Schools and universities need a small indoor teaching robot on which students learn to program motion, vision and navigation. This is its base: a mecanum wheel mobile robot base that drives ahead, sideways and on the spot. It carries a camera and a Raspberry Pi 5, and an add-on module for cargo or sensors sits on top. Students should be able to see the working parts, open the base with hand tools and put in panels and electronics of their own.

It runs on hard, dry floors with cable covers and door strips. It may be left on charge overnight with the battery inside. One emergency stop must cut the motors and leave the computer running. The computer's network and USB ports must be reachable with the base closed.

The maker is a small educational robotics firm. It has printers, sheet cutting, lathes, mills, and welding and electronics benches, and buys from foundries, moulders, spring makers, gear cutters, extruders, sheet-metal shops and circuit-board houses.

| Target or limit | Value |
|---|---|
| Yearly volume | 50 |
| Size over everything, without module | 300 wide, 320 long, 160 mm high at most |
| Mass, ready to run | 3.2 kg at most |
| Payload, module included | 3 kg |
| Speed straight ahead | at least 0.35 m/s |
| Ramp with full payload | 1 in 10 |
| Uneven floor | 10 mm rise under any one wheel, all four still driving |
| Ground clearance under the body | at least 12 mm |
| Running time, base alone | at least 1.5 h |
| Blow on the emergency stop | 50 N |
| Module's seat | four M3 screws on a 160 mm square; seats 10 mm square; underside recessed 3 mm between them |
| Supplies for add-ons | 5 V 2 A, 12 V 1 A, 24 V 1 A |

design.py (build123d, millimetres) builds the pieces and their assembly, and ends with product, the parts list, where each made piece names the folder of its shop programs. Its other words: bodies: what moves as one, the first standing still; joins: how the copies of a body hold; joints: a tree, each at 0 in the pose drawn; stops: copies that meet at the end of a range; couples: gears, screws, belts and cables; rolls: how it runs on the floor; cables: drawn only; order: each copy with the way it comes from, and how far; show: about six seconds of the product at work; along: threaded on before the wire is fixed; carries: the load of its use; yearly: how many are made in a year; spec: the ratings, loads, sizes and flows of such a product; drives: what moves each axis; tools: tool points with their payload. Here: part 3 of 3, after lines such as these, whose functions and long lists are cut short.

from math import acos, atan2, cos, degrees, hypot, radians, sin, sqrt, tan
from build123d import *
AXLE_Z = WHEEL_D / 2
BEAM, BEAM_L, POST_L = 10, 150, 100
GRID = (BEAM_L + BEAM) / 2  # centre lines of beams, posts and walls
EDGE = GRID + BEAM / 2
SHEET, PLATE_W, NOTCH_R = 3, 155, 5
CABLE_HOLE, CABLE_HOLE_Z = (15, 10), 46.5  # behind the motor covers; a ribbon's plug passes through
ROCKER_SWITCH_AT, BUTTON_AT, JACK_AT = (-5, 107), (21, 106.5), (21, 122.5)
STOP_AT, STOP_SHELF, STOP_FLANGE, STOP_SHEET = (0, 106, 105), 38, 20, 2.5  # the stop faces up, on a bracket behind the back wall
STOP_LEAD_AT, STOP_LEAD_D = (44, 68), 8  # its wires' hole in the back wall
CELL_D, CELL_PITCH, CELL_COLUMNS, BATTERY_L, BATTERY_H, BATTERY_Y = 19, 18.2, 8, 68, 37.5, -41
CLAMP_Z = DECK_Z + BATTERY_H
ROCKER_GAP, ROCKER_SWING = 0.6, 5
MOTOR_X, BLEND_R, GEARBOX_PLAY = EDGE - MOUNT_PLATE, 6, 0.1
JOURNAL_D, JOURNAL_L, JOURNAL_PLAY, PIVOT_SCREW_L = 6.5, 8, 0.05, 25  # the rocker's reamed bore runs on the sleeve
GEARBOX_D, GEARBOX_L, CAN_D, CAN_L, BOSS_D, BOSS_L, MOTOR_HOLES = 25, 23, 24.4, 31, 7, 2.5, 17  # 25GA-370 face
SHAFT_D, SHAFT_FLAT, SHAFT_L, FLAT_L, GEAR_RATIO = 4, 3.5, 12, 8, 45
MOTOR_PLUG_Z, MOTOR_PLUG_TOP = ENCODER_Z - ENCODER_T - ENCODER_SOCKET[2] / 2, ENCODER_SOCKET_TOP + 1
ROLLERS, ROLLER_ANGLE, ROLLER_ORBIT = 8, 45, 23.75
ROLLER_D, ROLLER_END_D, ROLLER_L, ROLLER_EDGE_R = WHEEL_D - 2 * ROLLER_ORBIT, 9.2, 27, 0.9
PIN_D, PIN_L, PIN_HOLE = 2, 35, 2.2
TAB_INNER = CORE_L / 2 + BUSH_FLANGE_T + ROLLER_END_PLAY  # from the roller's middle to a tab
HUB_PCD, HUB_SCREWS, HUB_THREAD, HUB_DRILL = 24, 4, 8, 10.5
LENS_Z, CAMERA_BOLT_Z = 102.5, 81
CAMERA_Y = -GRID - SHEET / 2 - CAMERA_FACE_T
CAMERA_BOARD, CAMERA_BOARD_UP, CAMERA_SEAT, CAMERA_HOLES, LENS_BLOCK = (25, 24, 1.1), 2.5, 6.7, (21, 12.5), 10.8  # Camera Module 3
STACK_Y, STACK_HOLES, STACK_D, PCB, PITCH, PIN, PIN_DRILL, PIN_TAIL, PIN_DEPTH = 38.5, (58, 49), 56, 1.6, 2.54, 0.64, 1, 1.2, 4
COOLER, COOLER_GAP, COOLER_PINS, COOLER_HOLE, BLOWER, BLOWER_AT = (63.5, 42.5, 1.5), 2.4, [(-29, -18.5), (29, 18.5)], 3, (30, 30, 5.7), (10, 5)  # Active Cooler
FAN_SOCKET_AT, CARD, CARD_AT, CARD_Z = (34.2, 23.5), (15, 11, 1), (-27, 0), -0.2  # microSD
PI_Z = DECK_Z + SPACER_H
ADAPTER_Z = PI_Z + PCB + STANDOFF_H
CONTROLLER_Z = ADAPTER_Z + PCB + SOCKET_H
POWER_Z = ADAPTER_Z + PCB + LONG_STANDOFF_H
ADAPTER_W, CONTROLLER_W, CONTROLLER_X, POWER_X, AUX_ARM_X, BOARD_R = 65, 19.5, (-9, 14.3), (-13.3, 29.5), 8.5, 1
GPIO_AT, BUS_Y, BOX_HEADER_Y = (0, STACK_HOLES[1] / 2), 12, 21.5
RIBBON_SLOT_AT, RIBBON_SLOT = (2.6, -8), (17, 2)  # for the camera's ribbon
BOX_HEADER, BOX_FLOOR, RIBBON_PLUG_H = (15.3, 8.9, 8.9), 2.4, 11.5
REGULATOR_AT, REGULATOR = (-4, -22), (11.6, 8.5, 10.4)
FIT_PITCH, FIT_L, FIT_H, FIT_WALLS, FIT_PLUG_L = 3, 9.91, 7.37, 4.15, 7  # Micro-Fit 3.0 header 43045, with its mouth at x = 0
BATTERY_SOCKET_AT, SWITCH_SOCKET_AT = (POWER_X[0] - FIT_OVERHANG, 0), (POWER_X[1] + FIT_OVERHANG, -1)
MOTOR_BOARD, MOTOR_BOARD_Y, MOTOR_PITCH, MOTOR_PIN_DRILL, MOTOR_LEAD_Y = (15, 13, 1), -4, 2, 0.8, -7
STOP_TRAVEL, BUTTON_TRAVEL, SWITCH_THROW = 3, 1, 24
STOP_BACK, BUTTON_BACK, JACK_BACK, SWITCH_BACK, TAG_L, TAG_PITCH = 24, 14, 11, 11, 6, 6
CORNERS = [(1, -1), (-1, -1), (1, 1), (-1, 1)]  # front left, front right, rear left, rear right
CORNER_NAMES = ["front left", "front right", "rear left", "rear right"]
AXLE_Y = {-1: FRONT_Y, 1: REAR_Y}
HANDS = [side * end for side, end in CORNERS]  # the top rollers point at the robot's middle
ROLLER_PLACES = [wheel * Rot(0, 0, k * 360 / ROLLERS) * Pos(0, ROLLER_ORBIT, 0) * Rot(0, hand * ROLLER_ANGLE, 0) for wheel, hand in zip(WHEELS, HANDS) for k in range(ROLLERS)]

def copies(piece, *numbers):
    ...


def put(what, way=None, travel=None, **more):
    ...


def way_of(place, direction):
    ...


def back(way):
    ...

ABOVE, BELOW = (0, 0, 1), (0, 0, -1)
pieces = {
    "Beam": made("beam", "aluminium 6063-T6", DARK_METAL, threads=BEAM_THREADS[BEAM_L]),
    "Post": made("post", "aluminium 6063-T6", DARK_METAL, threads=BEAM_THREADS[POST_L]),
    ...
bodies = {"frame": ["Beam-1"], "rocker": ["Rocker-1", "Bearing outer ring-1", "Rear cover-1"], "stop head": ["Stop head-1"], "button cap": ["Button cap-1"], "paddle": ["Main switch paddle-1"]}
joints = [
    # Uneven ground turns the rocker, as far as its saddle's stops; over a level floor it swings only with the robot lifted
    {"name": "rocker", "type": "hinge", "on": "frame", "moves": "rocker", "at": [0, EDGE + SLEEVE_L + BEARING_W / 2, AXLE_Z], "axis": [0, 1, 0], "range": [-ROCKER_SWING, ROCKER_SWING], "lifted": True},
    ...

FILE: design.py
joins = [
    ["Bearing outer ring-1", "Rocker-1", "press"],
    ["Front cover-1", "Front mount-1", "snap"], ["Front cover-1", "Front mount-2", "snap"], ["Rear cover-1", "Rocker-1", "snap"],
    ["Main switch body-1", "Left wall-1", "snap"],
    ["Front wall-1", "Beam-1", "rests"], ["Back wall-1", "Beam-2", "rests"], ["Left wall-1", "Beam-3", "rests"], ["Right wall-1", "Beam-4", "rests"],
    *[[f"Insert-{n}", f"Battery holder-{(n + 1) // 2}", "press"] for n in range(1, 5)],
    ["Cooler pin-1", "Computer-1", "snap"], ["Cooler pin-2", "Computer-1", "snap"], ["Memory card-1", "Computer-1", "press"],
    ["Computer socket-1", "Adapter board-1", "solder"], ["Computer socket-1", "Computer-1", "press"],
    ["Regulator-1", "Power board-1", "solder"], ["Converter-1", "Auxiliary board-1", "solder"], ["USB cap-1", "USB socket-1", "clamp"],
    ["Battery socket-1", "Power board-1", "solder"], ["Battery plug-1", "Battery socket-1", "press"],
    ["Switch socket-1", "Power board-1", "solder"], ["Switch plug-1", "Switch socket-1", "press"],
]
for n in (1, 2):
    for socket, header in (("Bus socket", "Stacking header"), ("Keyed socket", "Keyed header")):
        joins += [[f"{socket}-{n}", "Adapter board-1", "solder"], [f"{socket}-{n + 2}", "Power board-1", "solder"], [f"{header}-{n}", f"Motor controller-{n}", "solder"],
                  [f"{header}-{n}", f"{socket}-{n}", "press"], [f"{header}-{n}", f"{socket}-{n + 2}", "press"]]
    joins += [[f"Keyed socket-{n + 4}", "Power board-1", "solder"], [f"Auxiliary header-{n}", "Auxiliary board-1", "solder"], [f"Auxiliary header-{n}", f"Keyed socket-{n + 4}", "press"],
              [f"USB socket-{n}", "Auxiliary board-1", "solder"]]

drives, couples, rolling, motor_steps, lead_steps, wheel_steps = [], [], [], [], [], []
for n, (name, (side, end), hand) in enumerate(zip(CORNER_NAMES, CORNERS, HANDS), 1):
    carrier, mount = ("frame", f"Front mount-{n}") if end < 0 else ("rocker", "Rocker-1")
    wheel, out, numbers = f"{name} wheel", (side, 0, 0), range(ROLLERS * (n - 1) + 1, ROLLERS * n + 1)
    inner_plate, outer_plate = copies("Left-hand plate" if hand < 0 else "Right-hand plate", *((1, 2) if end < 0 else (3, 4)))
    hub_screws, coupling_screws = (copies(piece, *range(HUB_SCREWS * (n - 1) + 1, HUB_SCREWS * n + 1)) for piece in ("Hub screw", "Coupling screw"))
    fixed, motor_screws = [f"Motor case-{n}", f"Encoder board-{n}", f"Encoder socket-{n}"], copies("Motor screw", 2 * n - 1, 2 * n)
    bodies[carrier] += [*fixed, *motor_screws, f"Cable tie-{n}", f"Motor adapter board-{n}", f"Motor plug-{n}"]
    bodies[wheel] = [f"Motor shaft-{n}", f"Coupling-{n}", f"Set screw-{n}", f"Hub-{n}", inner_plate, outer_plate, *hub_screws, *coupling_screws, *copies("Roller pin", *numbers), *copies("Roller nut", *numbers)]
    bodies[f"{name} rotor"] = [f"Motor rotor-{n}"]
    joints += [{"name": wheel, "type": "hinge", "on": carrier, "moves": wheel, "at": [side * MOTOR_X, AXLE_Y[end], AXLE_Z], "axis": [1, 0, 0]},
               {"name": f"{name} rotor", "type": "hinge", "on": carrier, "moves": f"{name} rotor", "at": [side * (MOTOR_X - GEARBOX_L), AXLE_Y[end], AXLE_Z], "axis": [1, 0, 0]}]
    couples.append({"follows": f"{name} rotor", "drive": wheel, "ratio": GEAR_RATIO, "between": [f"Motor rotor-{n}", f"Motor shaft-{n}"], "unit": True})
    drives.append({"joint": wheel, "by": [f"Motor case-{n}", f"Motor shaft-{n}"], "rated": 0.18, "peak": 0.6, "speed": 780})
    rolling.append([wheel, *copies("Roller tread", *numbers)])
    joins += [[f"Cable tie-{n}", f"Motor case-{n}", "tie"], [f"Cable tie-{n}", mount, "tie"], [f"Motor plug-{n}", f"Motor adapter board-{n}", "solder"], [f"Motor plug-{n}", f"Encoder socket-{n}", "press"],
              [f"Box header-{n}", f"Motor controller-{2 if side > 0 else 1}", "solder"], [f"Ribbon plug-{n}", f"Box header-{n}", "press"]]
    motor_steps += [
        put([*fixed, f"Motor shaft-{n}", f"Motor rotor-{n}"], path=[[-side * (SHAFT_L + 1), 0, 0], [0, end * 40, 0]]),
        put(motor_screws, out, 10),
        put(f"Cable tie-{n}", in_place="tied"),
    ]
    lead_steps += [
        {"group": f"{name} adapter", "steps": [put(f"Motor adapter board-{n}"), put(f"Motor plug-{n}", BELOW, 10)]},
        put(f"@{name} adapter", ABOVE, 15),
    ]
    build = [put(f"Hub-{n}"), put(outer_plate, out, 20), put(hub_screws, out, 12), put(inner_plate, back(out), 20), put(f"Coupling-{n}", back(out), 15), put(coupling_screws, back(out), 18)]
    for k in numbers:
        place, roller, bushes = ROLLER_PLACES[k - 1], f"roller {k}", copies("Roller bush", 2 * k - 1, 2 * k)
        axis = way_of(place, (0, 0, 1))
        bodies[roller] = [f"Roller tread-{k}", f"Roller core-{k}"]
        bodies[wheel] += bushes
        joints.append({"name": roller, "type": "hinge", "on": wheel, "moves": roller, "at": list(place.position), "axis": axis})
        joins.append([f"Roller tread-{k}", f"Roller core-{k}", "overmould"])
        # The tread is moulded round the core
        wheel_steps.append({"group": roller, "steps": [put(f"Roller core-{k}"), put(f"Roller tread-{k}", axis, ROLLER_L + 2), put(bushes[0], axis, TAB_INNER + 2), put(bushes[1], back(axis), TAB_INNER + 2)]})
        build += [put(f"@{roller}", way_of(place, (0, 1, 0)), 20), put(f"Roller pin-{k}", axis, PIN_L + 3), put(f"Roller nut-{k}", back(axis), 8)]
    wheel_steps += [{"group": wheel, "steps": build}, put(f"@{wheel}", out, 20), put(f"Set screw-{n}", ABOVE, 30)]

order = [
    put("Beam-2"),
    put("Slot nut-5", (1, 0, 0), 90),
    put("Corner cube-3", (1, 0, 0), 10), put("Frame screw-7", (1, 0, 0), 18), put("Corner cube-4", (-1, 0, 0), 10), put("Frame screw-10", (-1, 0, 0), 18),
    put(copies("Beam", 3, 4), (0, -1, 0), 10), put(copies("Frame screw", 8, 11), (0, 1, 0), 18),
    put("Floor-1", (0, -1, 0), 160),
    {"group": "front beam", "steps": [put("Beam-1"), put(copies("Slot nut", 1, 2), (-1, 0, 0), 70), put(copies("Slot nut", 3, 4), (1, 0, 0), 70),
                                      put("Corner cube-1", (1, 0, 0), 10), put("Frame screw-1", (1, 0, 0), 18), put("Corner cube-2", (-1, 0, 0), 10), put("Frame screw-4", (-1, 0, 0), 18)]},
    put("@front beam", (0, -1, 0), 15), put(copies("Frame screw", 2, 5), (0, -1, 0), 18),
    {"group": "rocker", "steps": [put("Rocker-1"), put(["Bearing outer ring-1", "Bearing inner ring-1"], (0, 1, 0), 25), put("Pivot sleeve-1", (0, -1, 0), 32)]},
    put("@rocker", (0, 1, 0), 20), put("Pivot screw-1", (0, 1, 0), PIVOT_SCREW_L + 5),
    put(copies("Post", 1, 2), ABOVE, 20), put(copies("Frame screw", 3, 6), BELOW, 18), put("Front wall-1", ABOVE, 110),
    put(copies("Front mount", 1, 2), (0, -1, 0), 15), put(copies("Mount screw", 1, 2, 3, 4), (0, -1, 0), 15),
    *motor_steps,
    {"group": "computer", "steps": [put(["Computer-1", "Computer ports-1"]), put(["Cooler-1", *copies("Cooler pin", 1, 2)], ABOVE, 20), put("Memory card-1", (-1, 0, 0), 20)]},
    {"group": "adapter", "steps": [put("Adapter board-1"), put("Computer socket-1", BELOW, 10), put([*copies("Bus socket", 1, 2), *copies("Keyed socket", 1, 2)], ABOVE, 10),
                                   put(copies("Standoff", 1, 2, 3, 4), BELOW, 10), put(copies("Stack screw", 5, 6), ABOVE, 15), put(copies("Long standoff", 1, 2), ABOVE, 15)]},
    put(copies("Spacer", 1, 2, 3, 4), ABOVE, 15), put("@computer", ABOVE, 20), put("@adapter", ABOVE, 25), put(copies("Stack screw", 1, 2, 3, 4), BELOW, 15),
    {"group": "right controller", "steps": [put("Motor controller-1"), put(["Stacking header-1", "Keyed header-1"], ABOVE, 10), put(copies("Box header", 2, 4), ABOVE, 10)]},
    {"group": "left controller", "steps": [put("Motor controller-2"), put(["Stacking header-2", "Keyed header-2"], ABOVE, 10), put(copies("Box header", 1, 3), ABOVE, 10)]},
    put("@right controller", ABOVE, 20), put("@left controller", ABOVE, 30),
    *[step for n in (1, 2) for step in (
        {"group": f"holder {n}", "steps": [put(f"Battery holder-{n}"), put(f"Insert-{2 * n - 1}", BELOW, 8), put(f"Insert-{2 * n}", ABOVE, 8)]}, put(f"@holder {n}", ABOVE, 30))],
    put(copies("Holder screw", 1, 3), BELOW, 12),
    put(copies("Post", 3, 4), ABOVE, 20), put(copies("Frame screw", 9, 12), BELOW, 18), put("Back wall-1", ABOVE, 110),
    *lead_steps,  # each ribbon goes through its wall's opening, plug first, while the battery and the upper boards are still out
    put("Battery-1", ABOVE, 110),
    put(copies("Battery clamp", 1, 2), path=[[0, 6, 0], [0, 0, 75]]), put(copies("Holder screw", 2, 4), ABOVE, 70),
    put(copies("Ribbon plug", 1, 2, 3, 4), ABOVE, 20),
    {"group": "power", "steps": [put("Power board-1"), put([*copies("Bus socket", 3, 4), *copies("Keyed socket", 3, 4)], BELOW, 10),
                                 put([*copies("Keyed socket", 5, 6), "Regulator-1", "Battery socket-1", "Switch socket-1"], ABOVE, 10)]},
    put("@power", ABOVE, 65), put(copies("Short standoff", 1, 2), ABOVE, 60),
    {"group": "auxiliary", "steps": [put("Auxiliary board-1"), put(copies("Auxiliary header", 1, 2), BELOW, 10), put(["Converter-1", *copies("USB socket", 1, 2)], ABOVE, 10),
                                     put("USB cap-1", ABOVE, 5)]},
    put("@auxiliary", ABOVE, 60), put(copies("Board screw", 1, 2), ABOVE, 50),
    {"group": "camera", "steps": [put("Camera mount-1"), put(["Camera board-1", "Lens block-1", "Lens-1"], (0, 1, 0), 15), put(copies("Camera screw", 1, 2, 3, 4), (0, 1, 0), 8), put("Camera nut-1", (0, 1, 0), 6)]},
    put("@camera", ABOVE, 65), put("Camera bolt-1", (0, -1, 0), 12),
    put("Right wall-1", ABOVE, 110),
    {"group": "left wall", "steps": [put("Left wall-1"), put(["Main switch body-1", "Main switch paddle-1"], (1, 0, 0), 20), put("Charging jack-1", (1, 0, 0), 20), put("Jack nut-1", (-1, 0, 0), 20),
                                     put(["Button body-1", "Button cap-1"], (1, 0, 0), 25), put("Button nut-1", (-1, 0, 0), 22)]},
    put("@left wall", ABOVE, 110),
    put("Switch plug-1", path=[[8, 0, 0], [0, 0, 60]]), put("Battery plug-1", path=[[-8, 0, 0], [0, 0, 60]]),
    # The bracket slides down the posts' slots on its nuts; then its screws are tightened
    {"group": "stop bracket", "steps": [put("Stop bracket-1"), put(["Stop body-1", "Stop head-1"], ABOVE, 35), put("Stop nut-1", BELOW, 32),
                                        put(copies("Slot nut", 6, 7), (0, -1, 0), 10), put(copies("Mount screw", 5, 6), (0, 1, 0), 15)]},
    put("@stop bracket", ABOVE, 60),
    put("Front cover-1", (0, -1, 0), 40), put("Rear cover-1", (0, 1, 0), 48),
    *wheel_steps,
    put("Lid-1", ABOVE, 20), put(copies("Lid screw", 1, 2, 3, 4), ABOVE, 15),
]


def lead(d, finish, *points):
    """Each point is (place, direction), on the frame unless a body is named before them."""
    return {"d": d, "finish": finish, "through": [[point[0] if len(point) == 3 else "frame", list(point[-2]), list(point[-1])] for point in points]}


def motor_ribbon(side, end):
    """Six cores, flat: two for the motor and four for its encoder. The two of an axle pass the wall one above the other."""
    x, lane, body = CONTROLLER_X[side > 0], side * 4, "frame" if end < 0 else "rocker"
    plug_y, plug_z = STACK_Y + end * (BOX_HEADER_Y + 3.1), CONTROLLER_Z + PCB + BOX_FLOOR + RIBBON_PLUG_H - 2
    pad_x, pad_z = MOTOR_X + MOTOR_PLUG_Z + MOTOR_LEAD_Y, AXLE_Z + MOTOR_PLUG_TOP + MOTOR_BOARD[2] + 0.5
    along, drop_y, run_z, hole_z = (0, end, 0), -76.8 if end < 0 else 74, CLAMP_Z + 3, CABLE_HOLE_Z + side * 1.2
    inside = [((lane, -15, run_z), along), ((lane, drop_y + 4, run_z), along)] if end < 0 else [((x, drop_y - 4, plug_z), along)]
    return lead(1, "dark grey rubber", ((x, plug_y, plug_z), along), *inside, ((lane if end < 0 else x, drop_y, (run_z if end < 0 else plug_z) - 4), BELOW),
                ((side * 2, drop_y, hole_z + 4), BELOW), ((side * 2, drop_y + end * 4, hole_z), along), ((side * 2, end * (EDGE + 1), hole_z), along),
                (body, (lane, AXLE_Y[end] - end * 6, pad_z), along), (body, (side * 10, AXLE_Y[end], pad_z), (side, 0, 0)), (body, (side * pad_x, AXLE_Y[end], pad_z), (side, 0, 0)))


def switch_contact(way, row):
    """Where a wire leaves the switch plug."""
    return SWITCH_SOCKET_AT[0] + FIT_PLUG_L, STACK_Y + SWITCH_SOCKET_AT[1] + (way - 1.5) * FIT_PITCH, POWER_Z + PCB + (FIT_H + row * FIT_PITCH) / 2


def switch_wire(way, row, at, depth):
    """From the switch plug to one solder tag."""
    start = switch_contact(way, row)
    return lead(1.3, "black rubber", (start, (1, 0, 0)), ((GRID + SHEET / 2 - depth - TAG_L, at[0], at[1] + row * TAG_PITCH / 2), (1, 0, 0)))


def stop_wire(row):
    """From the switch plug through the back wall to one of the stop's tags, where it ends in a push-on sleeve."""
    start, x, z = switch_contact(3, row), STOP_LEAD_AT[0], STOP_LEAD_AT[1] + row * 1.2
    return lead(1.3, "black rubber", (start, (1, 0, 0)), ((x, STACK_Y + 14, start[2] - 3), (0, 1, 0)), ((x, GRID - 5, z), (0, 1, 0)), ((x, EDGE, z), (0, 1, 0)),
                ((STOP_AT[0], STOP_AT[1] + row * TAG_PITCH / 2, STOP_AT[2] - STOP_BACK - TAG_L), ABOVE))


def battery_wire(pole, row, d, finish):
    """Two wires a pole, one to each contact of the plug; the thermistor's two lie between them."""
    x, z, plug_x = -36 - 2.2 * pole, POWER_Z + PCB + (FIT_H + row * FIT_PITCH) / 2, BATTERY_SOCKET_AT[0] - FIT_PLUG_L
    return lead(d, finish, ((x, BATTERY_Y + BATTERY_L / 2, CLAMP_Z - CELL_D / 2 + 1.5 * row), (0, 1, 0)), ((x, STACK_Y - 14, z), (0, 1, 0)), ((plug_x, STACK_Y + pole * FIT_PITCH, z), (1, 0, 0)))


def fan_wire(way, finish):
    """Supply, speed, ground and tacho."""
    side, top = way - 1.5, PI_Z + PCB + 4
    return lead(0.8, finish, ((BLOWER_AT[0] + BLOWER[0] / 2, STACK_Y + BLOWER_AT[1] + side, top + 3), (1, 0, 0)), ((FAN_SOCKET_AT[0] - side, STACK_Y + 15, top + 6), (0, 1, 0)),
                ((FAN_SOCKET_AT[0], STACK_Y + FAN_SOCKET_AT[1] + side, top), BELOW))


# Rails
#   Battery   19.2 V (16 empty, 25 on charge), 10 A fuse: battery lead (4 x 0.75 mm2, and two cores for the pack's thermistor) to the power board.
#   Charger   30 V, 2 A fuse: jack, switch harness, and a step-down NiMH charger of 1.47 A on the power board. It runs from the jack alone, with the robot off
#             or the pack flat, and ends on the pack's temperature rise, its voltage dip, its temperature limit or after 4 hours; it refuses a pack that passes 27.3 V.
#             A diode blocks a reversed adapter, and an electrolytic damps the lead when the plug goes in.
#   System    19.2 V, 3.5 A, behind the main transistor (60 V): stack bus to the adapter and auxiliary boards. With the main switch on, the button starts it;
#             the power board's processor then holds it, and lets go at 16 V. All that hangs on it bears the charger's 30 V.
#   Drive     19.2 V, 6 A peak, behind the drive transistor (60 V): stack bus to both motor controllers. The stop's closed contact lies in its gate lead.
#             It rises in 5 ms, with 1 A into its capacitors, and is cut in 0.1 ms. The processor reads that contact too, and drops the system rail if the drive rail stays up.
#   5 V 3 A   converter on the adapter board: computer, and from it the fan (four wires) and the camera (ribbon). 3.3 V: a converter on each board that has logic.
#   5 V 2 A, 12 V 1 A, 24 V 1 A   auxiliary board: sockets for the cargo holder's router and lidars.
# Loads and inputs
#   Each motor (12 V, limited to 1.5 A) and its encoder: one bridge and one timer of a motor controller, by its six-core ribbon and adapter board.
#   Main switch, button and stop: power board, by the switch harness. Inertial unit: on the adapter board. There are no brakes.
RIBBON_X, RIBBON_Y, RIBBON_Z = RIBBON_SLOT_AT[0], STACK_Y + RIBBON_SLOT_AT[1], POWER_Z + PCB + REGULATOR[2] + 1.2
cables = [
    *[motor_ribbon(side, end) for side, end in CORNERS],
    *[battery_wire(pole, row, d, finish) for pole, d, finish in ((1, 1.9, "#5a1210 rubber"), (0, 1.1, "dark grey rubber"), (-1, 1.9, "black rubber")) for row in (-1, 1)],
    *[switch_wire(way, row, *part) for way, part in enumerate([(ROCKER_SWITCH_AT, SWITCH_BACK), (BUTTON_AT, BUTTON_BACK), (JACK_AT, JACK_BACK)]) for row in (-1, 1)],
    *[stop_wire(row) for row in (-1, 1)],
    *[fan_wire(k, finish) for k, finish in enumerate(("#8a1c18 rubber", "blue rubber", "black rubber", "yellow rubber"))],
    lead(0.3, "white plastic", ((22.4, STACK_Y - 19.5, PI_Z + PCB + 4), ABOVE), ((15, RIBBON_Y - 5, ADAPTER_Z - 3.5), (-1, 0, 0)), ((RIBBON_X, RIBBON_Y, ADAPTER_Z - 1), ABOVE), ((RIBBON_X, RIBBON_Y, POWER_Z + 3), ABOVE),
         ((0, RIBBON_Y - 7, RIBBON_Z), (0, -1, 0)), ((0, 0, RIBBON_Z), (0, -1, 0)), ((0, -69, LENS_Z - 13), (0, -1, 0)), ((0, CAMERA_Y + CAMERA_SEAT + 2.1, LENS_Z - 9.25), ABOVE)),
]

product = {
    "name": "Base with mecanum wheels",
    "yearly": 50,
    "pieces": pieces,
    "bodies": bodies,
    "joins": joins,
    "joints": joints,
    "stops": [{"joint": "rocker", "at": way * ROCKER_SWING, "between": ["Rocker-1", "Beam-2"]} for way in (-1, 1)],
    "couples": couples,
    "drives": drives,
    "rolls": {"along": [0, -1, 0], "wheels": rolling},
    "tools": [{"on": "Post-1", "at": [0, 0, AXLE_Z + BEAM / 2 + POST_L], "payload_kg": 3}],  # the cargo holder stands on all four posts, in the lid's place
    "carries": [{"on": copies("Post", 1, 2, 3, 4), "newtons": 30}],
    "order": order,
    "cables": cables,
    "show": [
        {"move": {"main switch": SWITCH_THROW, "button": BUTTON_TRAVEL}, "seconds": 0.4},
        {"move": {"roll": 280, "button": 0}, "seconds": 2},
        {"move": {"roll": 0}, "seconds": 1.8},
        {"move": {"rocker": ROCKER_SWING, **{f"roller {k}": 360 for k in range(1, len(ROLLER_PLACES) + 1)}}, "seconds": 1},
        {"move": {"rocker": 0, "stop": STOP_TRAVEL}, "seconds": 0.8},
    ],
    "spec": {"grams": 2930, "volts": 19.2},
}
